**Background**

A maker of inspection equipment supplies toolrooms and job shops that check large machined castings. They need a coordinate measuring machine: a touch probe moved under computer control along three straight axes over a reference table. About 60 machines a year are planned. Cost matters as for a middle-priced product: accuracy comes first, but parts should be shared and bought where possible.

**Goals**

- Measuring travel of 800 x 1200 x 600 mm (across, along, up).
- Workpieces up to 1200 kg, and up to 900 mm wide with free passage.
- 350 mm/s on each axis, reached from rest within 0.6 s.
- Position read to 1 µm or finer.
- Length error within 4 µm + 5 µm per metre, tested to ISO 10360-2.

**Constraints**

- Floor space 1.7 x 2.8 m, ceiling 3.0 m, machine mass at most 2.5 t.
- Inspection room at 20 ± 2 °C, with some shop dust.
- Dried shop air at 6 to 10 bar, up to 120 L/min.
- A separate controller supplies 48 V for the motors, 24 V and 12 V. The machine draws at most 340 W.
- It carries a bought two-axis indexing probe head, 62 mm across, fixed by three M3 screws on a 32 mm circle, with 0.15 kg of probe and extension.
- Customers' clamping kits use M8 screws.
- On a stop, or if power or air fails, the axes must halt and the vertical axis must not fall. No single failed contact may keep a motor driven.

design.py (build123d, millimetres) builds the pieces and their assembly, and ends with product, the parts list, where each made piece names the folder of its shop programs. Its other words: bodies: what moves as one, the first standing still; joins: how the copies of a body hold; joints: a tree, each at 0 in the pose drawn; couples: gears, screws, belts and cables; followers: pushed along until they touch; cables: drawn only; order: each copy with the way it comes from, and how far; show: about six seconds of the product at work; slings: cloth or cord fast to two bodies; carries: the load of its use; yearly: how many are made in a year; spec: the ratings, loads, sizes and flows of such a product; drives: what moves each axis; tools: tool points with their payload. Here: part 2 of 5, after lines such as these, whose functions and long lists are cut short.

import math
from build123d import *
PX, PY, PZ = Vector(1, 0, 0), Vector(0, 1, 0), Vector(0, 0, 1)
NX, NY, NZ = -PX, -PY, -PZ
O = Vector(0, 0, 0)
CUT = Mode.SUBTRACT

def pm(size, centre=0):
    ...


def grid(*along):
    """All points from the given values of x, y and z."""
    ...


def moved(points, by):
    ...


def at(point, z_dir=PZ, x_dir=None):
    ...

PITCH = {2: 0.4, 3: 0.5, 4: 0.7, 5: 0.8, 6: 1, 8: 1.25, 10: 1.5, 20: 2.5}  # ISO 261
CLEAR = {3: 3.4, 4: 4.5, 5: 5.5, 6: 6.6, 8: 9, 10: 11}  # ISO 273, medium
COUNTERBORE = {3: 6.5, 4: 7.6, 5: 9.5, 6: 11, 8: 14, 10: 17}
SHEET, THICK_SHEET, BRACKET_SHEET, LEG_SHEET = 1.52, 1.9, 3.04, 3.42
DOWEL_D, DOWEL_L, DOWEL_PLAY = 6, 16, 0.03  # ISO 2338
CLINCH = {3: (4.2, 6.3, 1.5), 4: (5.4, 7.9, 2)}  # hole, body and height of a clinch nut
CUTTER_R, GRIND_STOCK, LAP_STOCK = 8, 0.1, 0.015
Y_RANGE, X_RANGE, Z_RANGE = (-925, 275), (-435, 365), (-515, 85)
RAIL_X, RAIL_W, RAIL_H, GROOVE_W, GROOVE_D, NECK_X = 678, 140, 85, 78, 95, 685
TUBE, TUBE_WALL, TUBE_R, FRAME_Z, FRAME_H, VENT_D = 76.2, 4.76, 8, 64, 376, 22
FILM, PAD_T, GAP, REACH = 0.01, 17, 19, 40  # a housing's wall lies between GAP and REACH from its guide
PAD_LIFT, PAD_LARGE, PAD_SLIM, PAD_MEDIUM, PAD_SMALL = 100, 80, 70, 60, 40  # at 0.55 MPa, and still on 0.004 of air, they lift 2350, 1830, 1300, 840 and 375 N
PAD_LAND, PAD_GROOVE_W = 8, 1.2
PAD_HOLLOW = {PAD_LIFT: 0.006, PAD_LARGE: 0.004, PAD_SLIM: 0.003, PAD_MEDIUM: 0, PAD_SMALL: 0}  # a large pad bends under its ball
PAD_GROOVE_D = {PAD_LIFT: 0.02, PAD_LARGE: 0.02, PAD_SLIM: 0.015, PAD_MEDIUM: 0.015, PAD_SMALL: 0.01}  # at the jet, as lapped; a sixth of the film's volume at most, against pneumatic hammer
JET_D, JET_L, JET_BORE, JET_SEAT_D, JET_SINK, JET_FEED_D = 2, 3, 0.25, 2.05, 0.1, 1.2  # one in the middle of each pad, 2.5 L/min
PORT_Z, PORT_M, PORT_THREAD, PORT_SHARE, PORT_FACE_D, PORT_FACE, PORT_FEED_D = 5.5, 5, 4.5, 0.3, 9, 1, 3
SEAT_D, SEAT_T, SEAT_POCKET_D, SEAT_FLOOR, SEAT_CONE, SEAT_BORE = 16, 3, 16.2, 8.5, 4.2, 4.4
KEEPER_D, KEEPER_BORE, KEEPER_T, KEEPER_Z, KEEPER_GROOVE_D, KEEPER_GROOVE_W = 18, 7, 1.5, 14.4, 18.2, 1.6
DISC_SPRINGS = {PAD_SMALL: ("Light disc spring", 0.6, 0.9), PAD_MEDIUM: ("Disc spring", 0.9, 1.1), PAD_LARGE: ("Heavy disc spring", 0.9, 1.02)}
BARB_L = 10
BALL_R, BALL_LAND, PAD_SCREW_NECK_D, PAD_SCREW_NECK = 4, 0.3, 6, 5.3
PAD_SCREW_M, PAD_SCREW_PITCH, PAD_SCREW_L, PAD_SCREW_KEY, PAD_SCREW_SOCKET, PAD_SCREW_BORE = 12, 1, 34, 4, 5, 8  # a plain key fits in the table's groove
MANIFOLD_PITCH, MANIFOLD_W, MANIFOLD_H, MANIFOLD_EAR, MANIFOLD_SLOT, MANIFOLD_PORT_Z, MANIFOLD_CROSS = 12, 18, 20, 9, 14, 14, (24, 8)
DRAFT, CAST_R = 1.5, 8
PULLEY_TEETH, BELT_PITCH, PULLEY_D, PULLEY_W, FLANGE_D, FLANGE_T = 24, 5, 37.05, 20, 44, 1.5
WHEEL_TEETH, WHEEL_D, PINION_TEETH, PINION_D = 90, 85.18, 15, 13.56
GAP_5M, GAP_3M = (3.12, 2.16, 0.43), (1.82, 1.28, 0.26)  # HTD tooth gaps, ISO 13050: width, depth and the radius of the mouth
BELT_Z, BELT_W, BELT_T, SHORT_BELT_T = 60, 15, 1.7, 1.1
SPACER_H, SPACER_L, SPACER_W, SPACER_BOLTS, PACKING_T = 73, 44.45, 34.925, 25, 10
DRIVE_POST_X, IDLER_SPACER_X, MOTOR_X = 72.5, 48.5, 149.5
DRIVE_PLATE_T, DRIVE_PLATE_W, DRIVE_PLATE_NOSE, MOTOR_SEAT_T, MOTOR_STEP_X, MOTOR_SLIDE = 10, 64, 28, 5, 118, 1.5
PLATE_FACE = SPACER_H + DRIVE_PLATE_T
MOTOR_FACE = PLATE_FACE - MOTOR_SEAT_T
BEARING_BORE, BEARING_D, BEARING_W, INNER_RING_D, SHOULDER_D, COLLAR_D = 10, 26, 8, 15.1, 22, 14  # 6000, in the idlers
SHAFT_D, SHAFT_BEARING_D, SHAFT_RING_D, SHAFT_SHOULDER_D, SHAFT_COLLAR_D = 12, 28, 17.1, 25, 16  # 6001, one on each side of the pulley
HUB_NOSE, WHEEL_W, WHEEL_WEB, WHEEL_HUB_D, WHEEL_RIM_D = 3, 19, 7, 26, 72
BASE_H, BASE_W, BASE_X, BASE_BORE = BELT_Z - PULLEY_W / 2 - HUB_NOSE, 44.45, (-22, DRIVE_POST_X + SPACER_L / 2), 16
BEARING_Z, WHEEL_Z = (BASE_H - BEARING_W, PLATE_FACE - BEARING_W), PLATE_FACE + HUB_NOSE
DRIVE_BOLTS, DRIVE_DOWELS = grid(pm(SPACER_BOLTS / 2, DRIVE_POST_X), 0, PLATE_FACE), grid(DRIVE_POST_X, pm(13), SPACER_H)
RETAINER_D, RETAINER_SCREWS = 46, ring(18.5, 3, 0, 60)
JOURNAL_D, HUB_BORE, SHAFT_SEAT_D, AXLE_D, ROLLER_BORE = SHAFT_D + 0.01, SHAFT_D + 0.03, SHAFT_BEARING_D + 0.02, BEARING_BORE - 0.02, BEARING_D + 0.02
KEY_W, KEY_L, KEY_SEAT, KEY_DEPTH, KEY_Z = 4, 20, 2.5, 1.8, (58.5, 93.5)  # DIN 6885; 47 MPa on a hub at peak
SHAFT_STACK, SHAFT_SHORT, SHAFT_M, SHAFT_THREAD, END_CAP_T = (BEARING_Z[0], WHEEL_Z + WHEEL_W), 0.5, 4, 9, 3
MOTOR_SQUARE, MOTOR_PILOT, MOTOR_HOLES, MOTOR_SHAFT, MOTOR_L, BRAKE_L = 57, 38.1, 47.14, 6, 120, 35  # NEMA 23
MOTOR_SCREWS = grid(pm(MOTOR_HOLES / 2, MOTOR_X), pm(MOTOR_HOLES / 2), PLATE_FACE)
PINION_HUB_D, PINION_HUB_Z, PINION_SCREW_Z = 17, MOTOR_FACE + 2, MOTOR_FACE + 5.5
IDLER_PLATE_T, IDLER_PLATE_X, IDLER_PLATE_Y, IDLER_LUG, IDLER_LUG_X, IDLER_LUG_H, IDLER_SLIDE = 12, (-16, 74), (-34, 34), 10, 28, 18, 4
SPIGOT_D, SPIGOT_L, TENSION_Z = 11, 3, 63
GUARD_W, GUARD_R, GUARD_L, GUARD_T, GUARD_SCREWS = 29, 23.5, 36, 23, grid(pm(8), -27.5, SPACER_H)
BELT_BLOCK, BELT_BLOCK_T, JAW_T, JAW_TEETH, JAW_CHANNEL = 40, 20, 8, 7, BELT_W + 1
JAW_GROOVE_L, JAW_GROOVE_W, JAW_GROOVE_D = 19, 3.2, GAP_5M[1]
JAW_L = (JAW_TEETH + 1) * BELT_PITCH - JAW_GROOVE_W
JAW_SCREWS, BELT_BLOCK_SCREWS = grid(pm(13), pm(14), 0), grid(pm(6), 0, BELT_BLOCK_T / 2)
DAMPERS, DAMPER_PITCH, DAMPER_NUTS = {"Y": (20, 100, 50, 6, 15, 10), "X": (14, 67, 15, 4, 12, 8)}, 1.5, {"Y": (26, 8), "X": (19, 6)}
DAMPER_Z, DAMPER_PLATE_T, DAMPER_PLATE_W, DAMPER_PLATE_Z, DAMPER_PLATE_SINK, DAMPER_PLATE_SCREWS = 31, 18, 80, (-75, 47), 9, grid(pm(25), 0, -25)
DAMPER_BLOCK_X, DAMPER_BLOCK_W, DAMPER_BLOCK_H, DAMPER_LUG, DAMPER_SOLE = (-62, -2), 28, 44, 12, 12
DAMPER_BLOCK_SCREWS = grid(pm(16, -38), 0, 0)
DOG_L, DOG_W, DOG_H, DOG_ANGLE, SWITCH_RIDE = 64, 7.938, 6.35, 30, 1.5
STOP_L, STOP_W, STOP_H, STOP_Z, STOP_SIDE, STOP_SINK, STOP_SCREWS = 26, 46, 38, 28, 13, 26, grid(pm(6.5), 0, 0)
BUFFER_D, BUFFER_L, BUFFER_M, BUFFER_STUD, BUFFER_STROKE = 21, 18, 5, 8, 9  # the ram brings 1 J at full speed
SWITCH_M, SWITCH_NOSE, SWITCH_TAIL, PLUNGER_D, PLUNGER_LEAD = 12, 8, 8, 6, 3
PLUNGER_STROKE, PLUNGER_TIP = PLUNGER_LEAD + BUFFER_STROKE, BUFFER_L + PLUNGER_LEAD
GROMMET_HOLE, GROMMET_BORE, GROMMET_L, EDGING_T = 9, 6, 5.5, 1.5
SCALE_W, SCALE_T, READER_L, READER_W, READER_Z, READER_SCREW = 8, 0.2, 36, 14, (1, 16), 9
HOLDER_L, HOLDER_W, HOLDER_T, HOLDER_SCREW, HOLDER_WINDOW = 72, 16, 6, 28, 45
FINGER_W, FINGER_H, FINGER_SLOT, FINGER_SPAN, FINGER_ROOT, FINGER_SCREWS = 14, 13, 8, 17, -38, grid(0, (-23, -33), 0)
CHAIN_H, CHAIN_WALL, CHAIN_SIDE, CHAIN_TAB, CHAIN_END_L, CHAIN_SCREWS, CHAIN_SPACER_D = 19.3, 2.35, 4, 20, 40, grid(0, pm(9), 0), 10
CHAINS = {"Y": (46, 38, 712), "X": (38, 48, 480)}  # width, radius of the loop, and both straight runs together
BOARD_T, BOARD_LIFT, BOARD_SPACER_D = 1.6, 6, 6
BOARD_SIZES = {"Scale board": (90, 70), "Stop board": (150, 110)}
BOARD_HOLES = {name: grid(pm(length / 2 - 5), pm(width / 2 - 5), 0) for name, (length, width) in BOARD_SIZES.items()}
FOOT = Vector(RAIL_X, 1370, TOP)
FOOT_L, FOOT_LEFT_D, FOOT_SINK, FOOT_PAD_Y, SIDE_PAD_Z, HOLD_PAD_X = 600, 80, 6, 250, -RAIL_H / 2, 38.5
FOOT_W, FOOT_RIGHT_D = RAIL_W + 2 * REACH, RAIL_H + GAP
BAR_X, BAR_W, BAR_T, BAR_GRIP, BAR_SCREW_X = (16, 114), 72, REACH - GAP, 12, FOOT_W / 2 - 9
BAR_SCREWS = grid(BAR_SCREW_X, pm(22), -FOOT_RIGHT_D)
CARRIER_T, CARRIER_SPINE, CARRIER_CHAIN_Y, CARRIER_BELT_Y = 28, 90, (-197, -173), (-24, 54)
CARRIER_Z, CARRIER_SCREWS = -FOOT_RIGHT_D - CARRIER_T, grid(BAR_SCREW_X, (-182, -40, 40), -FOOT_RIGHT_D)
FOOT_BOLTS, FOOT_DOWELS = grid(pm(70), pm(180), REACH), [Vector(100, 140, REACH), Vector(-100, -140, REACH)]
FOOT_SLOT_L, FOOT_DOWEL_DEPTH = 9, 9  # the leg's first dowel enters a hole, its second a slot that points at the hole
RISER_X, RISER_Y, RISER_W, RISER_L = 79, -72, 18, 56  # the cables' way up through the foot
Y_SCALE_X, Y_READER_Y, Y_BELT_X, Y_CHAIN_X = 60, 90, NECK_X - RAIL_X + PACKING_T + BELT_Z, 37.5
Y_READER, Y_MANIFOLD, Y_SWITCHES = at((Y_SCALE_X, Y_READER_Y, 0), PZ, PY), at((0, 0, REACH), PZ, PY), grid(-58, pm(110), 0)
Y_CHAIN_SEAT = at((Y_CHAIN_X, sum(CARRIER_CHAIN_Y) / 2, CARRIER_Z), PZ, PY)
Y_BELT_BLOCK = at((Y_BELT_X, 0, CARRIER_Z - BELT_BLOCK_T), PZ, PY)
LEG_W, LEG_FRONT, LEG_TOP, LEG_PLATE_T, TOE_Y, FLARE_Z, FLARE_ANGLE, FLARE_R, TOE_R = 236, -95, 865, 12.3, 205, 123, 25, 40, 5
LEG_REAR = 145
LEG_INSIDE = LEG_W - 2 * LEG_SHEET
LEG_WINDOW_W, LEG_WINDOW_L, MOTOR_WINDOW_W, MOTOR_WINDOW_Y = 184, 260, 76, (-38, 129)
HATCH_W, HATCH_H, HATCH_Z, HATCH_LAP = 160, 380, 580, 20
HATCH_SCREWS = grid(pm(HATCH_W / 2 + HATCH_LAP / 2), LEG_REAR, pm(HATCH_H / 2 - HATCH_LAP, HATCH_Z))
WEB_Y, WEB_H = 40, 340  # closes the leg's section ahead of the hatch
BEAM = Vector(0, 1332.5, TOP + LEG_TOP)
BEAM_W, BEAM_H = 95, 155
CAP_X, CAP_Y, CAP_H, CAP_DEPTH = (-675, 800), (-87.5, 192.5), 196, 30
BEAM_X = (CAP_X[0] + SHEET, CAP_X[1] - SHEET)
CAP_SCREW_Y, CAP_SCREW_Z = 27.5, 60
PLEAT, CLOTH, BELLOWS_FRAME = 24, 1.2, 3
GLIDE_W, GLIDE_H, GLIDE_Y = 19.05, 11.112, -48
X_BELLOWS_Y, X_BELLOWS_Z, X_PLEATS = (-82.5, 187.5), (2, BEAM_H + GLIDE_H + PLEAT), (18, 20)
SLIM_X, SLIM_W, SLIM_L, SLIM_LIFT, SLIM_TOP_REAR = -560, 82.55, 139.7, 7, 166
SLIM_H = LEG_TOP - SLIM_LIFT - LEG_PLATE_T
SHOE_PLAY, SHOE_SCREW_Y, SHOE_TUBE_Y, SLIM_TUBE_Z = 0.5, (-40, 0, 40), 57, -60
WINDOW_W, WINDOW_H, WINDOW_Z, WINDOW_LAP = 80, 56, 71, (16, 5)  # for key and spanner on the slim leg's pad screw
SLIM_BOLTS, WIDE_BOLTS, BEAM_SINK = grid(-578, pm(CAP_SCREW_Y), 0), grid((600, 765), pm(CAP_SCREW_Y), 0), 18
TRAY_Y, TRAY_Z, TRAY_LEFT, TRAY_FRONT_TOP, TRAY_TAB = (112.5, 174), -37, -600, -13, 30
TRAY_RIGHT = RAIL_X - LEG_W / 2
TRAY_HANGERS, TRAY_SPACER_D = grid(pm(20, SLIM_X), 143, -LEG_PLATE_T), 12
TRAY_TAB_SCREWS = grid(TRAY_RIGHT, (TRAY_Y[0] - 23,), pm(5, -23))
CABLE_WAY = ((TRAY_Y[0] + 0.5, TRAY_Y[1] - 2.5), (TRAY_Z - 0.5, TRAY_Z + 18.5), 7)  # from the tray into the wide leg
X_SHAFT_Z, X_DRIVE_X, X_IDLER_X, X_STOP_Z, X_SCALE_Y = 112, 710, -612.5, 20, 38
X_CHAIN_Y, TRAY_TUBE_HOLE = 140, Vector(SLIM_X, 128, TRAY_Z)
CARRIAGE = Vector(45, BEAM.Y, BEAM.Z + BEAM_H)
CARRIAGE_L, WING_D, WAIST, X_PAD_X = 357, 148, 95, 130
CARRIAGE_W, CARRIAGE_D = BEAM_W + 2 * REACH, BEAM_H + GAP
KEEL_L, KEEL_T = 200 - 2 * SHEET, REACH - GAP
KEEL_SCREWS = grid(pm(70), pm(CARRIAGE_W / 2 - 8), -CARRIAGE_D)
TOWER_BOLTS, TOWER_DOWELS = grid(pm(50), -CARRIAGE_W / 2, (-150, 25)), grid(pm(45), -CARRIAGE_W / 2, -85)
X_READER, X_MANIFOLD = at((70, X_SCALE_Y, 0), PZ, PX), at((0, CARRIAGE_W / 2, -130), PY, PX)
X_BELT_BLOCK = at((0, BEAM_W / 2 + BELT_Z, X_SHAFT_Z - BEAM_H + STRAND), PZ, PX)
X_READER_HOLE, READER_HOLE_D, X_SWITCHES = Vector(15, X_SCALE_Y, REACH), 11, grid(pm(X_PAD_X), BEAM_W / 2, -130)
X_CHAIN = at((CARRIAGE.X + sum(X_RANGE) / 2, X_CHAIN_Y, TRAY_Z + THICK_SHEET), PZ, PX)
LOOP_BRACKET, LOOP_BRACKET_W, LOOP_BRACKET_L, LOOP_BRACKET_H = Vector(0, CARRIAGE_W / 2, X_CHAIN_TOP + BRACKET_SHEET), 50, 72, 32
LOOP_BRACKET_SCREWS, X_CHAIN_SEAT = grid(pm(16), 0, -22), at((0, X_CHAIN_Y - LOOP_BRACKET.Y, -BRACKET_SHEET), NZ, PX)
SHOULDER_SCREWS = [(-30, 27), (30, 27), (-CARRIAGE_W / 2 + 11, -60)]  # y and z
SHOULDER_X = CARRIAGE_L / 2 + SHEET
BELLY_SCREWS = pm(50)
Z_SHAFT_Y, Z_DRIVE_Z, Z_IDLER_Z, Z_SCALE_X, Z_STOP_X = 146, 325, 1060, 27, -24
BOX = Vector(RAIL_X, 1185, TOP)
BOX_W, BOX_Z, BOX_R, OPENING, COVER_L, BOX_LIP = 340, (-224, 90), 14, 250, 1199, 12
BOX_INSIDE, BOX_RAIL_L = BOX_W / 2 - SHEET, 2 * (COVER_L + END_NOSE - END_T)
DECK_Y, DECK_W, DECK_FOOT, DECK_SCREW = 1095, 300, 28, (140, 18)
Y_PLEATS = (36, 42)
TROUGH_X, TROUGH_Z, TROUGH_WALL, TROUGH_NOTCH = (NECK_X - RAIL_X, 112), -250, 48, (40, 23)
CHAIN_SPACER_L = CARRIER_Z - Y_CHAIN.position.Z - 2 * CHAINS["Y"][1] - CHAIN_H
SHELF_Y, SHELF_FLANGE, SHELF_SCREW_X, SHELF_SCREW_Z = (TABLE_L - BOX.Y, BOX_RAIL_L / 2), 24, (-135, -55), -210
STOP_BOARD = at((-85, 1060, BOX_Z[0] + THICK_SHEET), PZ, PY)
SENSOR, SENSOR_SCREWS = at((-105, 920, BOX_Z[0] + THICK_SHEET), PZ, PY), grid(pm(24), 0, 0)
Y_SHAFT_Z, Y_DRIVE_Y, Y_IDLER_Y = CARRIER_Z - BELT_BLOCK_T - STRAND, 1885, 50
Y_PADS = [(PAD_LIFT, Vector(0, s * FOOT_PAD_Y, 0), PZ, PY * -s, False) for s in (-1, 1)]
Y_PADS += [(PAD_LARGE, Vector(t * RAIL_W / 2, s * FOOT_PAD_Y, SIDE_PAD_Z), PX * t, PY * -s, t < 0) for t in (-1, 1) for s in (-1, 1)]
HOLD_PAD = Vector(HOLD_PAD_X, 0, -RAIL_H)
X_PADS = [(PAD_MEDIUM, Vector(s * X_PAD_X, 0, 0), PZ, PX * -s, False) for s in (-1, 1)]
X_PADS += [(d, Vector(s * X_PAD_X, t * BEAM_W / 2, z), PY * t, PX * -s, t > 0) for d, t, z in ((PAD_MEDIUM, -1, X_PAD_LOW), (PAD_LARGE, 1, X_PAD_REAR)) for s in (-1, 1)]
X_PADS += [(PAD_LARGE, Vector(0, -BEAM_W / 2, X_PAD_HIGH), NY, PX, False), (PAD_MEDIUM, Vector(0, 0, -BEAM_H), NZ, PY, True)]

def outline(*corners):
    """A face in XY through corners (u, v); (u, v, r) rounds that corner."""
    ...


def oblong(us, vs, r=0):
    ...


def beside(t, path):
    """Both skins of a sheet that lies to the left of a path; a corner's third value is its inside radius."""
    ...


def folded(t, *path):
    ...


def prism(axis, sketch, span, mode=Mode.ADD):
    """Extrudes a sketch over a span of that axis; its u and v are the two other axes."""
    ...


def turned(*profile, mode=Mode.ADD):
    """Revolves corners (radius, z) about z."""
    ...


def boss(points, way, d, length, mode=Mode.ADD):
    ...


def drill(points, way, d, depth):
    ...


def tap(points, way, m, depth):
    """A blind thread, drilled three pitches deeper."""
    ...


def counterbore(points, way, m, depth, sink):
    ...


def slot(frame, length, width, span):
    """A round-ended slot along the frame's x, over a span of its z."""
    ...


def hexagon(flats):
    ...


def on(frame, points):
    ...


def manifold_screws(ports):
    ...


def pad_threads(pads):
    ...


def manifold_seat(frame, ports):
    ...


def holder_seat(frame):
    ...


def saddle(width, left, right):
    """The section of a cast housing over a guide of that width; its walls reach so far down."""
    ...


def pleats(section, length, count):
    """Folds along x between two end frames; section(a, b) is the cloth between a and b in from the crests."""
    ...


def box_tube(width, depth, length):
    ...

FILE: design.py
def make_shelf():
    (front, rear), low = SHELF_Y, BOX_Z[0]
    with BuildPart() as shelf:
        prism("x", folded(THICK_SHEET, (front, low + SHELF_FLANGE), (front, low), (rear, low), (rear, low + SHELF_FLANGE)), (-BOX_INSIDE + 0.5, TROUGH_X[0] - 0.5))
        drill(grid(SHELF_SCREW_X, front, SHELF_SCREW_Z), PY, CLEAR[5], rear - front)
        drill(on(STOP_BOARD, BOARD_HOLES["Stop board"]), NZ, CLINCH[3][0], THICK_SHEET)
        drill(on(SENSOR, SENSOR_SCREWS), NZ, CLINCH[4][0], THICK_SHEET)
    return shelf.part


def y_bellows(length, count):
    with BuildPart() as bellows:
        pleats(lambda a, b: oblong(pm(DECK_W / 2), (PLEAT - b, PLEAT - a)), length, count)
    return bellows.part


def make_front_bellows():
    return y_bellows(FOOT.Y - TOE_Y - BOX.Y + DECK_Y, Y_PLEATS[0])


def make_rear_bellows():
    return y_bellows(BOX.Y + DECK_Y - FOOT.Y - TOE_Y, Y_PLEATS[1])


# ---------------------------------------------------------------- air bearings
def air_pad(d):
    """The jet lies on the axis, under the ball, so the pad floats level. Its face is lapped after anodising, flat or to a hollow cone, true to 0.001."""
    r, pocket, hollow = d / 2, SEAT_POCKET_D / 2, PAD_HOLLOW[d]
    groove = r - PAD_LAND
    with BuildPart() as pad:
        turned((0, hollow), (r - 0.5, 0), (r, 0.5), (r, PAD_T - 1), (r - 1, PAD_T), (pocket, PAD_T), (pocket, SEAT_FLOOR), (0, SEAT_FLOOR))
        drill([PZ * KEEPER_Z], PZ, KEEPER_GROOVE_D, KEEPER_GROOVE_W)
        with BuildSketch():
            Circle(groove + PAD_GROOVE_W / 2)
            Circle(groove - PAD_GROOVE_W / 2, mode=CUT)
            for angle in pm(45):
                Rectangle(2 * groove, PAD_GROOVE_W, rotation=angle)
        extrude(amount=hollow + PAD_GROOVE_D[d], mode=CUT)
        drill(grid(r, 0, PORT_Z), NX, PORT_FACE_D, PORT_FACE)
        drill(grid(r, 0, PORT_Z), NX, PORT_M, PORT_FACE + PORT_THREAD)
        drill(grid(r, 0, PORT_Z), NX, PORT_M - PITCH[PORT_M], PORT_SHARE * d)
        drill(grid(r, 0, PORT_Z), NX, PORT_FEED_D, r + JET_FEED_D)
        drill([O], PZ, JET_SEAT_D, JET_SINK + JET_L)
        drill([O], PZ, JET_FEED_D, PORT_Z)
    return pad.part


def make_air_pad_100():
    return air_pad(PAD_LIFT)


def make_air_pad_80():
    return air_pad(PAD_LARGE)


def make_air_pad_70():
    return air_pad(PAD_SLIM)


def make_air_pad_60():
    return air_pad(PAD_MEDIUM)


def make_air_pad_40():
    return air_pad(PAD_SMALL)


def make_jet():
    return sleeve(JET_D, JET_BORE, JET_L)


def make_ball_seat():
    r, bore = SEAT_D / 2, SEAT_BORE / 2
    with BuildPart() as seat:
        turned((bore, 0), (r, 0), (r, SEAT_T - 0.4), (r - 0.4, SEAT_T), (SEAT_CONE, SEAT_T), (bore, SEAT_T - SEAT_CONE + bore))
    return seat.part


def make_keeper():
    """Lies in the pad's groove, shuts in seat and spring, and snaps over the ball: the pad stays on its screw without its guide."""
    return sleeve(KEEPER_D, KEEPER_BORE, KEEPER_T)


def make_pad_screw():
    """The ball's centre is the origin; M12 x 1."""
    r, neck = PAD_SCREW_M / 2, PAD_SCREW_NECK_D / 2
    with BuildPart() as screw:
        turned((0, -BALL_R), (BALL_R, -BALL_R, BALL_R), (BALL_R, BALL_LAND), (neck, BALL_LAND), (neck, PAD_SCREW_NECK), (r - 0.8, PAD_SCREW_NECK), (r, PAD_SCREW_NECK + 0.8),
               (r, PAD_SCREW_L - 0.8), (r - 0.8, PAD_SCREW_L), (0, PAD_SCREW_L))
        drill([PZ * PAD_SCREW_L], NZ, PAD_SCREW_KEY, PAD_SCREW_BORE)
        prism("z", hexagon(PAD_SCREW_KEY), (PAD_SCREW_L - PAD_SCREW_SOCKET, PAD_SCREW_L), CUT)
    return screw.part


def disc_spring(pad):
    _, t, height = DISC_SPRINGS[pad]
    with BuildPart() as spring:
        turned((4.1, height), (4.1, height - t), (8, 0), (8, t))
    return spring.part


def make_disc_spring():
    return disc_spring(PAD_MEDIUM)


def make_heavy_disc_spring():
    return disc_spring(PAD_LARGE)


def make_light_disc_spring():
    return disc_spring(PAD_SMALL)


def make_barb():
    with BuildPart() as barb:
        turned((0.9, -3.5), (2.5, -3.5), (2.5, 0), (1.3, 0), (1.3, 7), (1.7, 7), (1.2, BARB_L), (0.9, BARB_L))
        prism("z", hexagon(7), (0, 3))
        drill([O], PZ, 1.8, 3)
    return barb.part


def manifold_ports(ports):
    return [(k - (ports - 1) / 2) * MANIFOLD_PITCH for k in range(ports)]


def manifold(ports):
    half = ports * MANIFOLD_PITCH / 2 + 2
    with BuildPart() as block:
        prism("z", oblong(pm(half), pm(MANIFOLD_W / 2), 2), (0, MANIFOLD_H))
        prism("z", oblong(pm(half + 12), pm(MANIFOLD_W / 2), 4), (0, 6))
        boss(grid(manifold_ports(ports), 0, 0), NZ, 9, 4)
        drill(grid(manifold_ports(ports), 0, -4), PZ, 4, MANIFOLD_PORT_Z + 4)
        drill(grid(-half, 0, MANIFOLD_PORT_Z), PX, 6, 2 * half)
        drill(manifold_screws(ports), PZ, CLEAR[4], 6)
        drill(grid(pm(MANIFOLD_CROSS[0]), -MANIFOLD_W / 2, MANIFOLD_CROSS[1]), PY, CLEAR[4], MANIFOLD_W)
    return block.part


def make_manifold_8():
    return manifold(8)


def make_manifold_10():
    return manifold(10)


def make_blanking_plug():
    with BuildPart() as plug:
        turned((0, 14), (2, 14), (2, -3), (3, -3), (3, -12), (0, -12))
    return plug.part


# ---------------------------------------------------------------- belt drives
def teeth(count, outside, gap):
    width, depth, mouth = gap
    with BuildSketch() as rim:
        Circle(outside / 2)
        with PolarLocations(outside / 2 - depth + width / 2, count):
            Circle(width / 2, mode=CUT)
        fillet([v for v in rim.vertices() if abs(Vector(v).length - outside / 2) < 1e-4], mouth)
    return rim.sketch


def flanged_pulley():
    low, high = pm(PULLEY_W / 2, BELT_Z)
    prism("z", teeth(PULLEY_TEETH, PULLEY_D, GAP_5M), (low, high))
    boss(grid(0, 0, (low, high - FLANGE_T)), PZ, FLANGE_D, FLANGE_T)


def keyed_bore(low, high):
    drill([PZ * low], PZ, HUB_BORE, high - low)
    prism("z", oblong((0, SHAFT_D / 2 + KEY_DEPTH), pm(KEY_W / 2)), (low, high), CUT)


def spacer_block(span):
    with BuildPart() as block:
        prism("z", oblong(pm(SPACER_L / 2), pm(SPACER_W / 2)), span)
        drill(grid(pm(SPACER_BOLTS / 2), 0, span[0]), PZ, CLEAR[8], span[1] - span[0])
    return block.part


def make_spacer_block():
    return spacer_block((0, SPACER_H))


def make_packing():
    """Sets the Y belt out from the granite, to leave a lane for the chain."""
    return spacer_block((-PACKING_T, 0))


def make_drive_base():
    """Holds the shaft's inner bearing, which is free to slide in it, and carries the drive plate on its post."""
    (nose, end), post = BASE_X, DRIVE_POST_X - SPACER_L / 2
    with BuildPart() as base:
        prism("y", outline((nose, 0), (end, 0), (end, SPACER_H), (post, SPACER_H), (post, BASE_H), (nose, BASE_H)), pm(BASE_W / 2))
        drill([PZ * BASE_H], NZ, SHAFT_SEAT_D, BASE_BORE)
        drill(DRIVE_BOLTS, NZ, CLEAR[8], PLATE_FACE)
        drill(DRIVE_DOWELS, NZ, DOWEL_D, 10)
    return base.part


def make_drive_plate():
    end, half = MOTOR_X + DRIVE_PLATE_W / 2, DRIVE_PLATE_W / 2
    with BuildPart() as plate:
        prism("z", outline((-DRIVE_PLATE_NOSE, -half, 20), (end, -half, 4), (end, half, 4), (-DRIVE_PLATE_NOSE, half, 20)), (SPACER_H, PLATE_FACE))
        prism("z", oblong((MOTOR_STEP_X, end), pm(half)), (SPACER_H, MOTOR_FACE), CUT)
        drill([PZ * PLATE_FACE], NZ, SHAFT_BEARING_D, BEARING_W)
        drill([PZ * PLATE_FACE], NZ, SHAFT_SHOULDER_D, DRIVE_PLATE_T)
        for points, width in ((grid(MOTOR_X, 0, PLATE_FACE), MOTOR_PILOT + 0.1), (MOTOR_SCREWS, CLEAR[4])):  # the motor slides to tension its belt
            for point in points:
                slot(at(point, PZ, PX), width + 2 * MOTOR_SLIDE, width, (-MOTOR_SEAT_T, 0))
        drill(DRIVE_BOLTS, NZ, CLEAR[8], DRIVE_PLATE_T)
        drill(DRIVE_DOWELS, PZ, DOWEL_D + DOWEL_PLAY, DRIVE_PLATE_T)
        drill(on(Rot(0, 0, 180), GUARD_SCREWS), PZ, 4, DRIVE_PLATE_T)
        drill(moved(RETAINER_SCREWS, PZ * PLATE_FACE), NZ, 3, DRIVE_PLATE_T)
    return plate.part


def make_bearing_retainer():
    with BuildPart() as retainer:
        with BuildSketch():
            Circle(RETAINER_D / 2)
            Circle(SHAFT_SHOULDER_D / 2, mode=CUT)
        extrude(amount=THICK_SHEET)
        drill(RETAINER_SCREWS, PZ, CLEAR[3], THICK_SHEET)
    return retainer.part


SHAFT_ENDS, SHAFT_COLLAR = (SHAFT_STACK[0] + SHAFT_SHORT, SHAFT_STACK[1] - SHAFT_SHORT), (BELT_Z + PULLEY_W / 2, BEARING_Z[1])


def make_drive_shaft():
    """A cap at each end clamps a bearing and a pulley against the collar."""
    (low, high), r, collar = SHAFT_ENDS, JOURNAL_D / 2, SHAFT_COLLAR_D / 2
    with BuildPart() as shaft:
        turned((0, low), (r - 0.5, low), (r, low + 0.5), (r, SHAFT_COLLAR[0]), (collar, SHAFT_COLLAR[0]), (collar, SHAFT_COLLAR[1]), (r, SHAFT_COLLAR[1]), (r, high - 0.5), (r - 0.5, high), (0, high))
        for z in KEY_Z:
            slot(at((SHAFT_D / 2, 0, z), PX, PZ), KEY_L, KEY_W, (-KEY_SEAT, 1))
        tap([PZ * low], PZ, SHAFT_M, SHAFT_THREAD)
        tap([PZ * high], NZ, SHAFT_M, SHAFT_THREAD)
    return shaft.part


def make_drive_pulley():
    with BuildPart() as pulley:
        flanged_pulley()
        boss([PZ * BASE_H], PZ, SHAFT_COLLAR_D, HUB_NOSE)
        keyed_bore(BASE_H, SHAFT_COLLAR[0])
    return pulley.part


def make_drive_wheel():
    end, recess = WHEEL_Z + WHEEL_W, (WHEEL_W - WHEEL_WEB) / 2
    with BuildPart() as wheel:
        prism("z", teeth(WHEEL_TEETH, WHEEL_D, GAP_3M), (WHEEL_Z, end))
        drill(grid(0, 0, (WHEEL_Z, end - recess)), PZ, WHEEL_RIM_D, recess)
        boss([PZ * WHEEL_Z], PZ, WHEEL_HUB_D, WHEEL_W)
        boss([PZ * PLATE_FACE], PZ, SHAFT_COLLAR_D, HUB_NOSE)
        keyed_bore(PLATE_FACE, end)
    return wheel.part


def make_key():
    with BuildPart() as key:
        prism("x", oblong(pm(KEY_W / 2), pm(KEY_L / 2), KEY_W / 2), (0, KEY_W))
    return key.part


def motor_stator(length):
    """Its face lies on z = 0, with the body below."""
    half = MOTOR_SQUARE / 2
    with BuildPart() as stator:
        prism("z", oblong(pm(half), pm(half), 4), (-9, 0))
        turned((0, -9), (28, -9), (28, -90), (26, -92), (26, -length + 3), (23, -length), (0, -length))
        boss([O], PZ, MOTOR_PILOT - 0.05, 1.6)
        drill([PZ * 1.6], NZ, MOTOR_SHAFT + 0.04, MOTOR_L - 6)
        drill([NZ * 14], NZ, 38, 66)
        drill(grid(pm(MOTOR_HOLES / 2), pm(MOTOR_HOLES / 2), 0), NZ, 4, 9)
    return stator.part


def make_motor():
    return motor_stator(MOTOR_L)


def make_brake_motor():
    return motor_stator(MOTOR_L + BRAKE_L)


def make_rotor():
    tip = WHEEL_Z + WHEEL_W - MOTOR_FACE
    with BuildPart() as rotor:
        boss([PZ * tip], NZ, MOTOR_SHAFT, tip + MOTOR_L - 8)
        boss([NZ * 14.05], NZ, 37, 65.9)
        prism("z", oblong((MOTOR_SHAFT / 2 - 0.5, MOTOR_SHAFT), pm(MOTOR_SHAFT)), (3, tip), CUT)
    return rotor.part


def make_pinion():
    end = WHEEL_Z + WHEEL_W
    with BuildPart() as pinion:
        prism("z", teeth(PINION_TEETH, PINION_D, GAP_3M), (WHEEL_Z, end))
        boss([PZ * PINION_HUB_Z], PZ, PINION_HUB_D, WHEEL_Z + 1 - PINION_HUB_Z)
        boss([PZ * end], NZ, PINION_HUB_D, 1)
        drill([PZ * PINION_HUB_Z], PZ, MOTOR_SHAFT, end - PINION_HUB_Z)
        for way in (PX, PY):
            drill([PZ * PINION_SCREW_Z], way, 4, PINION_HUB_D / 2)
    return pinion.part


def make_reduction_belt():
    """The belt's back and cords; its teeth are left out"""
    def loop(grow):
        big, small = WHEEL_D / 2 + grow, PINION_D / 2 + grow
        lean = (big - small) / MOTOR_X
        c = math.sqrt(1 - lean * lean)
        a, b = [Vector(big * lean, s * big * c) for s in (1, -1)], [Vector(MOTOR_X + small * lean, s * small * c) for s in (1, -1)]
        return Face(Wire([Edge.make_three_point_arc(a[0], (-big, 0), a[1]), Edge.make_line(a[1], b[1]), Edge.make_three_point_arc(b[1], (MOTOR_X + small, 0), b[0]), Edge.make_line(b[0], a[0])]))
    span = pm(BELT_W / 2, WHEEL_Z + WHEEL_W / 2)
    with BuildPart() as belt:
        prism("z", loop(SHORT_BELT_T), span)
        prism("z", loop(0.01), span, CUT)
    return belt.part


def long_belt(centres):
    """Along x, with the clamped strand toward +z; its teeth are left out"""
    play, r = 0.15, PULLEY_D / 2
    with BuildPart() as belt:
        for grow, mode in ((BELT_T, Mode.ADD), (0, CUT)):
            prism("y", oblong(pm(centres / 2 + r + 3 * play + grow), pm(r + play + grow, -play), r + play + grow), pm(BELT_W / 2), mode)
    return belt.part


def make_y_belt():
    return long_belt(Y_DRIVE_Y - Y_IDLER_Y)


def make_x_belt():
    return long_belt(X_DRIVE_X - X_IDLER_X)


def make_z_belt():
    return long_belt(Z_IDLER_Z - Z_DRIVE_Z)


IDLER_SLOTS = [at((x, 0, SPACER_H), PZ, PY) for x in pm(SPACER_BOLTS / 2, IDLER_SPACER_X)]


def make_idler_plate():
    rear = IDLER_PLATE_Y[1]
    with BuildPart() as plate:
        prism("z", oblong(IDLER_PLATE_X, IDLER_PLATE_Y), (SPACER_H, SPACER_H + IDLER_PLATE_T))
        prism("z", oblong((IDLER_LUG_X, IDLER_PLATE_X[1]), (rear - IDLER_LUG, rear)), (SPACER_H - IDLER_LUG_H, SPACER_H))
        for frame in IDLER_SLOTS:
            slot(frame, CLEAR[8] + 2 * IDLER_SLIDE, CLEAR[8], (0, IDLER_PLATE_T))
        drill([PZ * SPACER_H], PZ, 6, IDLER_PLATE_T)
        drill([PZ * SPACER_H], PZ, SPIGOT_D, SPIGOT_L)
        drill(GUARD_SCREWS, PZ, 4, IDLER_PLATE_T)
        drill(grid(IDLER_SPACER_X, rear, TENSION_Z), NY, 6, IDLER_LUG)
    return plate.part


IDLER_BEARING_Z = BELT_Z - BEARING_W
AXLE_PROFILE = [(AXLE_D / 2 - 0.4, IDLER_BEARING_Z + 0.2), (AXLE_D / 2, IDLER_BEARING_Z + 0.6), (AXLE_D / 2, BELT_Z + BEARING_W), (COLLAR_D / 2, BELT_Z + BEARING_W),
                (COLLAR_D / 2, SPACER_H), (SPIGOT_D / 2 - 0.1, SPACER_H), (SPIGOT_D / 2 - 0.1, SPACER_H + SPIGOT_L - 0.5)]


def make_idler_axle():
    with BuildPart() as axle:
        turned((CLEAR[6] / 2, AXLE_PROFILE[0][1]), *AXLE_PROFILE, (CLEAR[6] / 2, AXLE_PROFILE[-1][1]))
    return axle.part


def make_idler_roller():
    with BuildPart() as roller:
        flanged_pulley()
        drill([PZ * (BELT_Z + BEARING_W)], NZ, ROLLER_BORE, PULLEY_W)
        drill([PZ * BELT_Z], PZ, SHOULDER_D, PULLEY_W)
    return roller.part


def make_nip_guard():
    """Fills the wedge between the strands ahead of a pulley, where a hand can reach up behind the beam."""
    span = (SPACER_H - GUARD_T, SPACER_H)
    with BuildPart() as guard:
        prism("z", oblong(pm(GUARD_W / 2), (-GUARD_L, 0), 2), span)
        drill([PZ * SPACER_H], NZ, 2 * GUARD_R, GUARD_T)
        drill(GUARD_SCREWS, NZ, CLEAR[4], GUARD_T)
    return guard.part


def make_belt_block():
    """The belt's back lies on z = 0."""
    with BuildPart() as block:
        prism("z", oblong(pm(BELT_BLOCK / 2), pm(BELT_BLOCK / 2), 2), (0, BELT_BLOCK_T))
        drill(JAW_SCREWS, PZ, CLEAR[4], BELT_BLOCK_T)
        drill(moved(BELT_BLOCK_SCREWS, NY * BELT_BLOCK / 2), PY, CLEAR[5], BELT_BLOCK)
    return block.part


JAW_GROOVES = [BELT_PITCH * (k - (JAW_TEETH - 1) / 2) for k in range(JAW_TEETH)]


def make_belt_jaw(seats=JAW_GROOVES):
    """Its rims bear on the block, and its grooves take the belt's teeth."""
    with BuildPart() as jaw:
        prism("z", oblong(pm(JAW_L / 2), pm(BELT_BLOCK / 2), 2), (-JAW_T, BELT_T))
        prism("z", oblong(pm(JAW_L / 2), pm(JAW_CHANNEL / 2)), (0, BELT_T), CUT)
        for x in seats:
            slot(at((x, 0, 0), PZ, PY), JAW_GROOVE_L, JAW_GROOVE_W, (-JAW_GROOVE_D, BELT_T))
        drill(moved(JAW_SCREWS, PZ * BELT_T), NZ, 4, JAW_T + BELT_T)
    return jaw.part


# ---------------------------------------------------------------- stops, scales, boards
def make_damper(axis):
    """Its nose is the origin, and the rod stands out along z."""
    m, length, stroke, rod, _, _ = DAMPERS[axis]
    with BuildPart() as body:
        turned((0, -length), (m / 2 - 1, -length), (m / 2, 1 - length), (m / 2, -1), (m / 2 - 1, 0), (0, 0))
        drill([O], NZ, rod + 0.05, m / 2)
        drill([NZ * m / 2], NZ, rod + 3, stroke + 4)
    return body.part


def make_damper_rod(axis):
    m, _, stroke, rod, cap_d, cap = DAMPERS[axis]
    with BuildPart() as ram:
        turned((0, -m / 2 - 4), (rod / 2 + 1.3, -m / 2 - 4), (rod / 2 + 1.3, -m / 2), (rod / 2, -m / 2), (rod / 2, stroke), (cap_d / 2, stroke), (cap_d / 2, stroke + cap, 2), (0, stroke + cap))
    return ram.part

def make_damper_plate():
    """Lies against an end of the rail, on y = 0."""
    (low, high), half = DAMPER_PLATE_Z, DAMPER_PLATE_W / 2
    with BuildPart() as plate:
        prism("y", outline((-half, low, 4), (half, low, 4), (half, high, 20), (-half, high, 20)), (0, DAMPER_PLATE_T))
        counterbore(moved(DAMPER_PLATE_SCREWS, PY * DAMPER_PLATE_T), NY, 8, DAMPER_PLATE_T, DAMPER_PLATE_SINK)
        drill([PZ * DAMPER_Z], PY, DAMPERS["Y"][0], DAMPER_PLATE_T)
    return plate.part


def make_damper_block():
    (tail, front), lug = DAMPER_BLOCK_X, DAMPER_BLOCK_X[1] - DAMPER_LUG
    with BuildPart() as block:
        prism("y", outline((tail, 0), (front, 0), (front, DAMPER_BLOCK_H), (lug, DAMPER_BLOCK_H), (lug, DAMPER_SOLE), (tail, DAMPER_SOLE)), pm(DAMPER_BLOCK_W / 2))
        drill(DAMPER_BLOCK_SCREWS, PZ, CLEAR[6], DAMPER_SOLE)
        drill(grid(front, 0, DAMPER_Z), NX, DAMPERS["X"][0], DAMPER_LUG)
    return block.part


def make_limit_dog():
    """Its toe is the origin; it holds the switch open over the damper's whole stroke."""
    with BuildPart() as dog:
        prism("y", outline((0, 0), (DOG_L, 0), (DOG_L, DOG_H), (DOG_H / math.tan(math.radians(DOG_ANGLE)), DOG_H)), pm(DOG_W / 2))
    return dog.part


def make_stop_block():
    with BuildPart() as block:
        prism("z", oblong(pm(STOP_L / 2), pm(STOP_W / 2), 2), (0, STOP_H))
        counterbore(moved(STOP_SCREWS, PZ * STOP_H), NZ, 5, STOP_H, STOP_SINK)
        tap(grid(STOP_L / 2, -STOP_SIDE, STOP_Z), NX, BUFFER_M, BUFFER_STUD + 2)
        drill(grid(STOP_L / 2, STOP_SIDE, STOP_Z), NX, SWITCH_M, STOP_L)
    return block.part


def make_buffer():
    with BuildPart() as buffer:
        turned((0, -BUFFER_STUD), (BUFFER_M / 2, -BUFFER_STUD), (BUFFER_M / 2, 0), (BUFFER_D / 2, 0), (BUFFER_D / 2, BUFFER_L, 3), (0, BUFFER_L))
    return buffer.part


def make_limit_switch():
    with BuildPart() as switch:
        boss([PZ * SWITCH_NOSE], NZ, SWITCH_M, SWITCH_NOSE + STOP_L + SWITCH_TAIL)
        drill([PZ * SWITCH_NOSE], NZ, PLUNGER_D + 0.05, SWITCH_NOSE)
        drill([O], NZ, PLUNGER_D + 2, PLUNGER_STROKE + 2)
    return switch.part


def make_switch_plunger():
    r = PLUNGER_D / 2
    with BuildPart() as plunger:
        turned((0, -2), (r + 0.8, -2), (r + 0.8, 0), (r, 0), (r, PLUNGER_TIP, r), (0, PLUNGER_TIP))
    return plunger.part


def make_grommet():
    r, bore = GROMMET_HOLE / 2 + 0.1, GROMMET_BORE / 2
    with BuildPart() as grommet:
        turned((bore, -GROMMET_L), (r - 0.5, -GROMMET_L), (r, 0.5 - GROMMET_L), (r, 0), (r + 2, 0), (r + 2, 2, 1), (bore, 2, 1))
    return grommet.part


def make_edging():
    (front, rear), (low, high), r = CABLE_WAY
    way = lambda grow: oblong((front - grow, rear + grow), (low - grow, high + grow), r + grow)
    with BuildPart() as strip:
        prism("x", way(0.1), (0, LEG_SHEET))
        prism("x", way(2), (LEG_SHEET, LEG_SHEET + EDGING_T))
        prism("x", way(-EDGING_T), (0, LEG_SHEET + EDGING_T), CUT)
    return strip.part


def scale_tape(travel):
    with BuildPart() as tape:
        prism("z", oblong(pm((travel[1] - travel[0]) / 2 + 30), pm(SCALE_W / 2)), (0, SCALE_T))
    return tape.part


def make_y_scale():
    return scale_tape(Y_RANGE)


def make_x_scale():
    return scale_tape(X_RANGE)


def make_z_scale():
    return scale_tape(Z_RANGE)


def make_read_head():
    with BuildPart() as head:
        prism("z", oblong(pm(READER_L / 2), pm(READER_W / 2), 2), READER_Z)
        drill(grid(pm(READER_SCREW), 0, READER_Z[1]), NZ, 3, 7)
    return head.part


def make_reader_holder():
    with BuildPart() as holder:
        prism("z", oblong(pm(HOLDER_L / 2), pm(HOLDER_W / 2), HOLDER_W / 2), (REACH - HOLDER_T, REACH))
        prism("z", oblong(pm(READER_L / 2), pm(READER_W / 2), 2), (READER_Z[1], REACH - HOLDER_T))
        counterbore(grid(pm(READER_SCREW), 0, REACH), NZ, 3, REACH - READER_Z[1], 3.5)
        drill(grid(pm(HOLDER_SCREW), 0, REACH), NZ, CLEAR[4], HOLDER_T)
    return holder.part


def make_cable_finger():
    """The cables run along x and are tied to it, at the end of the ram's hanging loop; the ties are left out"""
    with BuildPart() as finger:
        prism("x", outline((FINGER_ROOT, 0), (-FINGER_SPAN, 0), (-FINGER_SPAN, FINGER_SLOT, 3.5), (FINGER_SPAN, FINGER_SLOT), (FINGER_SPAN, FINGER_H, 2), (FINGER_ROOT, FINGER_H)), pm(FINGER_W / 2))
        drill(FINGER_SCREWS, PZ, CLEAR[4], FINGER_H)
    return finger.part


def chain_bend(axis, travel):
    """Where the middle of a chain's loop lies, from its fixed end."""
    return (-sum(travel) / 2 - CHAINS[axis][2]) / 2


def make_chain_end(axis):
    """The tab of an energy chain, at the origin, and the links toward -x that never enter its loop."""
    half, root = CHAINS[axis][0] / 2, -CHAIN_TAB / 2
    with BuildPart() as end:
        prism("x", oblong(pm(half), (0, CHAIN_H), 1), (-CHAIN_END_L, root))
        prism("x", oblong(pm(half - CHAIN_SIDE), (CHAIN_WALL, CHAIN_H - CHAIN_WALL)), (-CHAIN_END_L, root), CUT)
        prism("z", oblong((root, -root), pm(half - CHAIN_SIDE)), (0, CHAIN_WALL))
        drill(CHAIN_SCREWS, PZ, CLEAR[4], CHAIN_WALL)
    return end.part


def make_loop_bracket():
    with BuildPart() as bracket:
        prism("x", folded(BRACKET_SHEET, (LOOP_BRACKET_L, 0), (0, 0), (0, -LOOP_BRACKET_H)), pm(LOOP_BRACKET_W / 2))
        drill(LOOP_BRACKET_SCREWS, PY, CLEAR[4], BRACKET_SHEET)
        drill(on(X_CHAIN_SEAT, CHAIN_SCREWS), PZ, CLINCH[4][0], BRACKET_SHEET)
    return bracket.part


def circuit_board(name):
    length, width = BOARD_SIZES[name]
    with BuildPart() as board:
        prism("z", oblong(pm(length / 2), pm(width / 2)), (0, BOARD_T))
        drill(BOARD_HOLES[name], PZ, 3.2, BOARD_T)
    return board.part


def make_scale_board():
    return circuit_board("Scale board")


def make_stop_board():
    return circuit_board("Stop board")


def sleeve(d, bore, length):
    with BuildPart() as spacer:
        turned((bore / 2, 0), (d / 2, 0), (d / 2, length), (bore / 2, length))
    return spacer.part


def make_shaft_cap():
    return sleeve(SHAFT_COLLAR_D, CLEAR[SHAFT_M], END_CAP_T)


def make_axle_cap():
    return sleeve(COLLAR_D, CLEAR[6], END_CAP_T)


def make_board_spacer():
    return sleeve(BOARD_SPACER_D, CLEAR[3], BOARD_LIFT)


def make_chain_spacer():
    return sleeve(CHAIN_SPACER_D, CLEAR[4], CHAIN_SPACER_L)


TRAY_SPACER_L = -TRAY_Z - THICK_SHEET - LEG_PLATE_T


def make_tray_spacer():
    return sleeve(TRAY_SPACER_D, CLEAR[5], TRAY_SPACER_L)


# ---------------------------------------------------------------- bridge
def make_foot():
    fixed, sliding = FOOT_DOWELS
    with BuildPart() as foot:
        prism("y", saddle(RAIL_W, FOOT_LEFT_D, FOOT_RIGHT_D), pm(FOOT_L / 2))
        pad_threads(Y_PADS)
        drill(moved(Y_SWITCHES, PZ * REACH), NZ, SWITCH_M, REACH - GAP)
        manifold_seat(Y_MANIFOLD, 10)
        holder_seat(Y_READER)
        slot(at((RISER_X, RISER_Y, 0), PZ, PY), RISER_L, RISER_W, (GAP - CAST_R, REACH))
        drill(FOOT_BOLTS, NZ, CLEAR[8], REACH - GAP)
        drill(moved(FOOT_BOLTS, NZ * (REACH - GAP)), PZ, COUNTERBORE[8], FOOT_SINK)
        drill([fixed], NZ, DOWEL_D + DOWEL_PLAY, FOOT_DOWEL_DEPTH)
        slot(at(sliding, PZ, (fixed - sliding).normalized()), FOOT_SLOT_L, DOWEL_D + DOWEL_PLAY, (-FOOT_DOWEL_DEPTH, 0))
        tap([p + PY * y for y in pm(FOOT_PAD_Y) for p in BAR_SCREWS] + CARRIER_SCREWS, PZ, 8, 20)
    return foot.part


def make_hold_down_bar():
    with BuildPart() as bar:
        prism("z", oblong(BAR_X, pm(BAR_W / 2), 6), (-FOOT_RIGHT_D - BAR_T, -FOOT_RIGHT_D))
        pad_threads([(PAD_MEDIUM, HOLD_PAD, NZ)])
        counterbore(moved(BAR_SCREWS, NZ * BAR_T), PZ, 8, BAR_T, BAR_T - BAR_GRIP)
    return bar.part


def make_belt_carrier():  # one arm takes the belt and the other the chain, whose cables rise between them
    (front, chain), (belt, rear), (left, right), nose = CARRIER_CHAIN_Y, CARRIER_BELT_Y, BAR_X, Y_BELT_X - BELT_BLOCK / 2
    with BuildPart() as carrier:
        prism("z", outline((left, front, 4), (right, front, 4), (right, rear, 4), (nose, rear, 20), (nose, belt, 4), (CARRIER_SPINE, belt, CUTTER_R), (CARRIER_SPINE, chain, CUTTER_R), (left, chain, 4)),
              (CARRIER_Z, -FOOT_RIGHT_D))
        counterbore(moved(CARRIER_SCREWS, NZ * CARRIER_T), PZ, 8, CARRIER_T, CARRIER_T - BAR_GRIP)
        counterbore(on(Y_BELT_BLOCK, moved(JAW_SCREWS, PZ * (BELT_BLOCK_T + CARRIER_T))), NZ, 4, CARRIER_T, 5.5)
        tap(on(Y_CHAIN_SEAT, CHAIN_SCREWS), PZ, 4, 14)
    return carrier.part


def leg_line(side):
    """The front (-1) or rear (1) of the wide leg, from its toe up."""
    toe, face = side * TOE_Y, LEG_FRONT if side < 0 else LEG_REAR
    return [(toe, REACH), (toe, FLARE_Z, TOE_R), (face, FLARE_Z + abs(toe - face) * math.tan(math.radians(FLARE_ANGLE)), FLARE_R), (face, LEG_TOP)]


def leg_side(inner):
    rear, front = beside(LEG_SHEET, leg_line(1))[0], beside(LEG_SHEET, leg_line(-1)[::-1])[0]
    with BuildPart() as side:
        prism("x", outline(*rear, *front), (0, LEG_SHEET))
        if inner:  # the tray's seat and the cables' way
            up = BEAM - FOOT
            drill([Vector(0, p.Y + up.Y, p.Z + up.Z) for p in TRAY_TAB_SCREWS], PX, 3, LEG_SHEET)
            prism("x", Pos(up.Y, up.Z) * oblong(*CABLE_WAY), (0, LEG_SHEET), CUT)
    return side.part


def make_leg_inner_side():
    return leg_side(True)


def make_leg_outer_side():
    return leg_side(False)


def make_leg_front():
    with BuildPart() as skin:
        prism("x", folded(LEG_SHEET, *leg_line(-1)[::-1]), pm(LEG_INSIDE / 2))
    return skin.part


def make_leg_rear():
    with BuildPart() as skin:
        prism("x", folded(LEG_SHEET, *leg_line(1)), pm(LEG_INSIDE / 2))
        prism("y", oblong(pm(HATCH_W / 2), pm(HATCH_H / 2, HATCH_Z), 15), (LEG_REAR - LEG_SHEET, LEG_REAR), CUT)
        drill(HATCH_SCREWS, NY, 3, LEG_SHEET)
    return skin.part


def make_leg_web():
    with BuildPart() as web:
        prism("y", oblong(pm(LEG_INSIDE / 2), pm(WEB_H / 2)), (-LEG_SHEET, 0))
        drill([Vector(p.X, 0, p.Y) for p in BOARD_HOLES["Scale board"]], NY, 3, LEG_SHEET)
    return web.part


def make_leg_hatch():
    with BuildPart() as hatch:
        prism("y", oblong(pm(HATCH_W / 2 + HATCH_LAP), pm(HATCH_H / 2 + HATCH_LAP), 12), (0, SHEET))
        drill(moved(HATCH_SCREWS, Vector(0, -LEG_REAR, -HATCH_Z)), PY, CLEAR[3], SHEET)
    return hatch.part


def make_leg_sole():
    with BuildPart() as sole:
        prism("z", oblong(pm(LEG_INSIDE / 2), pm(TOE_Y - LEG_SHEET)), (REACH, REACH + LEG_PLATE_T))
        prism("z", oblong(pm(LEG_WINDOW_W / 2), pm(LEG_WINDOW_L / 2), CUTTER_R), (REACH, REACH + LEG_PLATE_T), CUT)
        drill(FOOT_BOLTS, PZ, 8, LEG_PLATE_T)
        drill(FOOT_DOWELS, PZ, DOWEL_D, LEG_PLATE_T)
    return sole.part


def make_leg_top():
    beam = BEAM - FOOT - PZ * LEG_TOP
    with BuildPart() as top:
        prism("z", oblong(pm(LEG_INSIDE / 2), (LEG_FRONT + LEG_SHEET, LEG_REAR - LEG_SHEET)), (-LEG_PLATE_T, 0))
        prism("z", oblong(pm(MOTOR_WINDOW_W / 2, X_DRIVE_X + beam.X), MOTOR_WINDOW_Y, CUTTER_R), (-LEG_PLATE_T, 0), CUT)
        drill(moved(WIDE_BOLTS, beam), NZ, 10, LEG_PLATE_T)
    return top.part


SHOE_SCREWS = grid(-SLIM_W / 2, SHOE_SCREW_Y, (GAP + REACH) / 2)
WINDOW_SCREWS = grid(-SLIM_W / 2, pm((WINDOW_W + WINDOW_LAP[0]) / 2), WINDOW_Z)
SLIM_MIDDLE = SLIM_LIFT + SLIM_H / 2
SLIM_TUBE_HOLE = Vector(0, SLIM_L / 2, LEG_TOP + SLIM_TUBE_Z - SLIM_MIDDLE)


def make_slim_leg():
    with BuildPart() as leg:
        box_tube(SLIM_W, SLIM_L, SLIM_H)
        drill(moved(SHOE_SCREWS, NZ * SLIM_MIDDLE), PX, CLEAR[6], TUBE_WALL)
        drill([SLIM_TUBE_HOLE], NY, GROMMET_HOLE, TUBE_WALL)
        prism("x", oblong(pm(WINDOW_W / 2), pm(WINDOW_H / 2, WINDOW_Z - SLIM_MIDDLE), CUTTER_R), (-SLIM_W / 2, TUBE_WALL - SLIM_W / 2), CUT)
        drill(moved(WINDOW_SCREWS, NZ * SLIM_MIDDLE), PX, 4, TUBE_WALL)
    return leg.part


def make_slim_hatch():
    with BuildPart() as hatch:
        prism("x", oblong(pm(WINDOW_W / 2 + WINDOW_LAP[0]), pm(WINDOW_H / 2 + WINDOW_LAP[1]), CUTTER_R), (-SHEET, 0))
        drill([Vector(0, p.Y, 0) for p in WINDOW_SCREWS], NX, CLEAR[4], SHEET)
    return hatch.part


def make_slim_top():
    half = SLIM_W / 2
    with BuildPart() as top:
        prism("z", oblong(pm(half), (-SLIM_L / 2, SLIM_TOP_REAR), TUBE_R), (-LEG_PLATE_T, 0))
        drill(moved(SLIM_BOLTS, NX * SLIM_X), NZ, 10, LEG_PLATE_T)
        drill(moved(TRAY_HANGERS, NX * SLIM_X), PZ, 5, LEG_PLATE_T)
    return top.part


def make_shoe():
    x, y = SLIM_W / 2 - TUBE_WALL, SLIM_L / 2 - TUBE_WALL - SHOE_PLAY
    with BuildPart() as shoe:
        prism("z", oblong((-x, x - SHOE_PLAY), pm(y), 5), (GAP, REACH))
        drill([PZ * GAP], PZ, PAD_SCREW_M, REACH - GAP)
        drill(grid(0, SHOE_TUBE_Y, GAP), PZ, 9, REACH - GAP)
        tap(moved(SHOE_SCREWS, PX * TUBE_WALL), PX, 6, 14)
    return shoe.part


def beam_cap(side):
    """A pan whose floor lies against the beam's end at x = 0."""
    (front, rear), out, bend = CAP_Y, side * SHEET, 2 * SHEET
    rim = out - side * CAP_DEPTH
    with BuildPart() as cap:
        prism("z", folded(SHEET, *[(rim, front), (out, front), (out, rear), (rim, rear)][::side]), (0, CAP_H - bend - 0.5))
        prism("y", folded(SHEET, *[(out, 0), (out, CAP_H), (rim, CAP_H)][::side]), (front + bend + 0.5, rear - bend - 0.5))
        prism("z", oblong(sorted((rim, out - side * (bend + 1))), CAP_Y), (CAP_H - SHEET, CAP_H))
        for span in ((front, front + SHEET), (rear - SHEET, rear)):
            prism("y", oblong(sorted((rim, out - side * (bend + 1))), (0, CAP_H - SHEET - 0.3)), span)
        drill(grid(0, pm(CAP_SCREW_Y), CAP_SCREW_Z), PX * side, CLEAR[10], SHEET)
    return cap.part


def make_left_cap():
    return beam_cap(-1)


def make_right_cap():
    return beam_cap(1)


GLIDE_X = (BEAM_X[0] + BELLOWS_FRAME + 1, BEAM_X[1] - BELLOWS_FRAME - 1)


def make_glide_strip():
    with BuildPart() as strip:
        prism("x", oblong(pm(GLIDE_W / 2), (0, GLIDE_H)), GLIDE_X)
    return strip.part


def x_bellows(length, count, shoulder_end):
    """A stiffener in each fold rides on the glide strip in front and on the tray's edge behind, clear of the guide, the scale and the drive."""
    (front, rear), (low, high) = X_BELLOWS_Y, X_BELLOWS_Z
    arch = lambda a, b: outline((front + a, low), (front + a, high - a), (rear - a, high - a), (rear - a, low), (rear - b, low), (rear - b, high - b), (front + b, high - b), (front + b, low))
    with BuildPart() as bellows:
        pleats(arch, length, count)
        drill([Vector(shoulder_end * (length - BELLOWS_FRAME), y, z + BEAM_H) for y, z in SHOULDER_SCREWS], PX, 8.5, BELLOWS_FRAME)
    return bellows.part


def make_left_bellows():
    return x_bellows(CARRIAGE.X - SHOULDER_X - BEAM_X[0], X_PLEATS[0], 1)


def make_right_bellows():
    return x_bellows(BEAM_X[1] - CARRIAGE.X - SHOULDER_X, X_PLEATS[1], 0)


def make_tray():
    (front, rear), t = TRAY_Y, THICK_SHEET
    with BuildPart() as tray:
        prism("x", folded(t, (front, TRAY_FRONT_TOP), (front, TRAY_Z), (rear, TRAY_Z), (rear, X_BELLOWS_Z[0] - 0.5)), (TRAY_LEFT, TRAY_RIGHT - 2 * t - 1))
        prism("z", folded(t, (TRAY_RIGHT, front - TRAY_TAB), (TRAY_RIGHT, front + t), (TRAY_RIGHT - TRAY_TAB, front + t)), (TRAY_Z + 2 * t + 0.5, TRAY_FRONT_TOP))
        drill(TRAY_TAB_SCREWS, NX, CLEAR[3], t)
        drill(moved(TRAY_HANGERS, NZ * TRAY_SPACER_L), NZ, CLEAR[5], t)
        drill(on(X_CHAIN, CHAIN_SCREWS), NZ, CLINCH[4][0], t)
        drill([TRAY_TUBE_HOLE], PZ, GROMMET_HOLE, t)
    return tray.part


# ---------------------------------------------------------------- carriage and tower
def waist(side, beyond=0):
    """What is left out of the carriage's walls under one wing."""
    end, low = side * (CARRIAGE_L / 2 + beyond), CARRIAGE_D + beyond
    return outline((end, -WING_D), (side * WAIST, -WING_D, CAST_R), (side * (WAIST - (low - WING_D) / 2), -low), (end, -low))


def make_carriage():
    half = CARRIAGE_L / 2
    with BuildPart() as carriage:
        prism("x", saddle(BEAM_W, CARRIAGE_D, CARRIAGE_D), pm(half))
        for s in (-1, 1):
            prism("y", waist(s), pm(CARRIAGE_W / 2), CUT)
            tap([Vector(s * half, y, z) for y, z in SHOULDER_SCREWS], PX * -s, 4, 10)
        pad_threads(X_PADS[:-1])
        drill(moved(X_SWITCHES, PY * REACH), NY, SWITCH_M, REACH - GAP)
        manifold_seat(X_MANIFOLD, 8)
        holder_seat(X_READER)
        drill([X_READER_HOLE], NZ, READER_HOLE_D, REACH - GAP)
        tap(KEEL_SCREWS, PZ, 6, 14)
        drill([p for p in TOWER_BOLTS if p.Z < 0], PY, 8, REACH - GAP)
        tap([p for p in TOWER_BOLTS if p.Z > 0], PY, 8, 20)
        drill(TOWER_DOWELS, PY, DOWEL_D, 10)
        tap(on(X_BELT_BLOCK, moved(BELT_BLOCK_SCREWS, NY * BELT_BLOCK / 2)), NY, 5, 12)
        tap(moved(LOOP_BRACKET_SCREWS, LOOP_BRACKET), NY, 4, 10)
    return carriage.part


def make_keel():  # closes the carriage under the beam
    low = -CARRIAGE_D - KEEL_T
    with BuildPart() as keel:
        prism("z", oblong(pm(KEEL_L / 2), pm(CARRIAGE_W / 2), 3), (low, -CARRIAGE_D))
        pad_threads(X_PADS[-1:])
        counterbore(moved(KEEL_SCREWS, NZ * KEEL_T), PZ, 6, KEEL_T, 7)
        for s in (-1, 1):
            prism("z", oblong(pm(26, s * 52), pm(60), CUTTER_R), (low, -CARRIAGE_D), CUT)
            tap(grid(s * KEEL_L / 2, BELLY_SCREWS, low + KEEL_T / 2), PX * -s, 4, 10)
    return keel.part
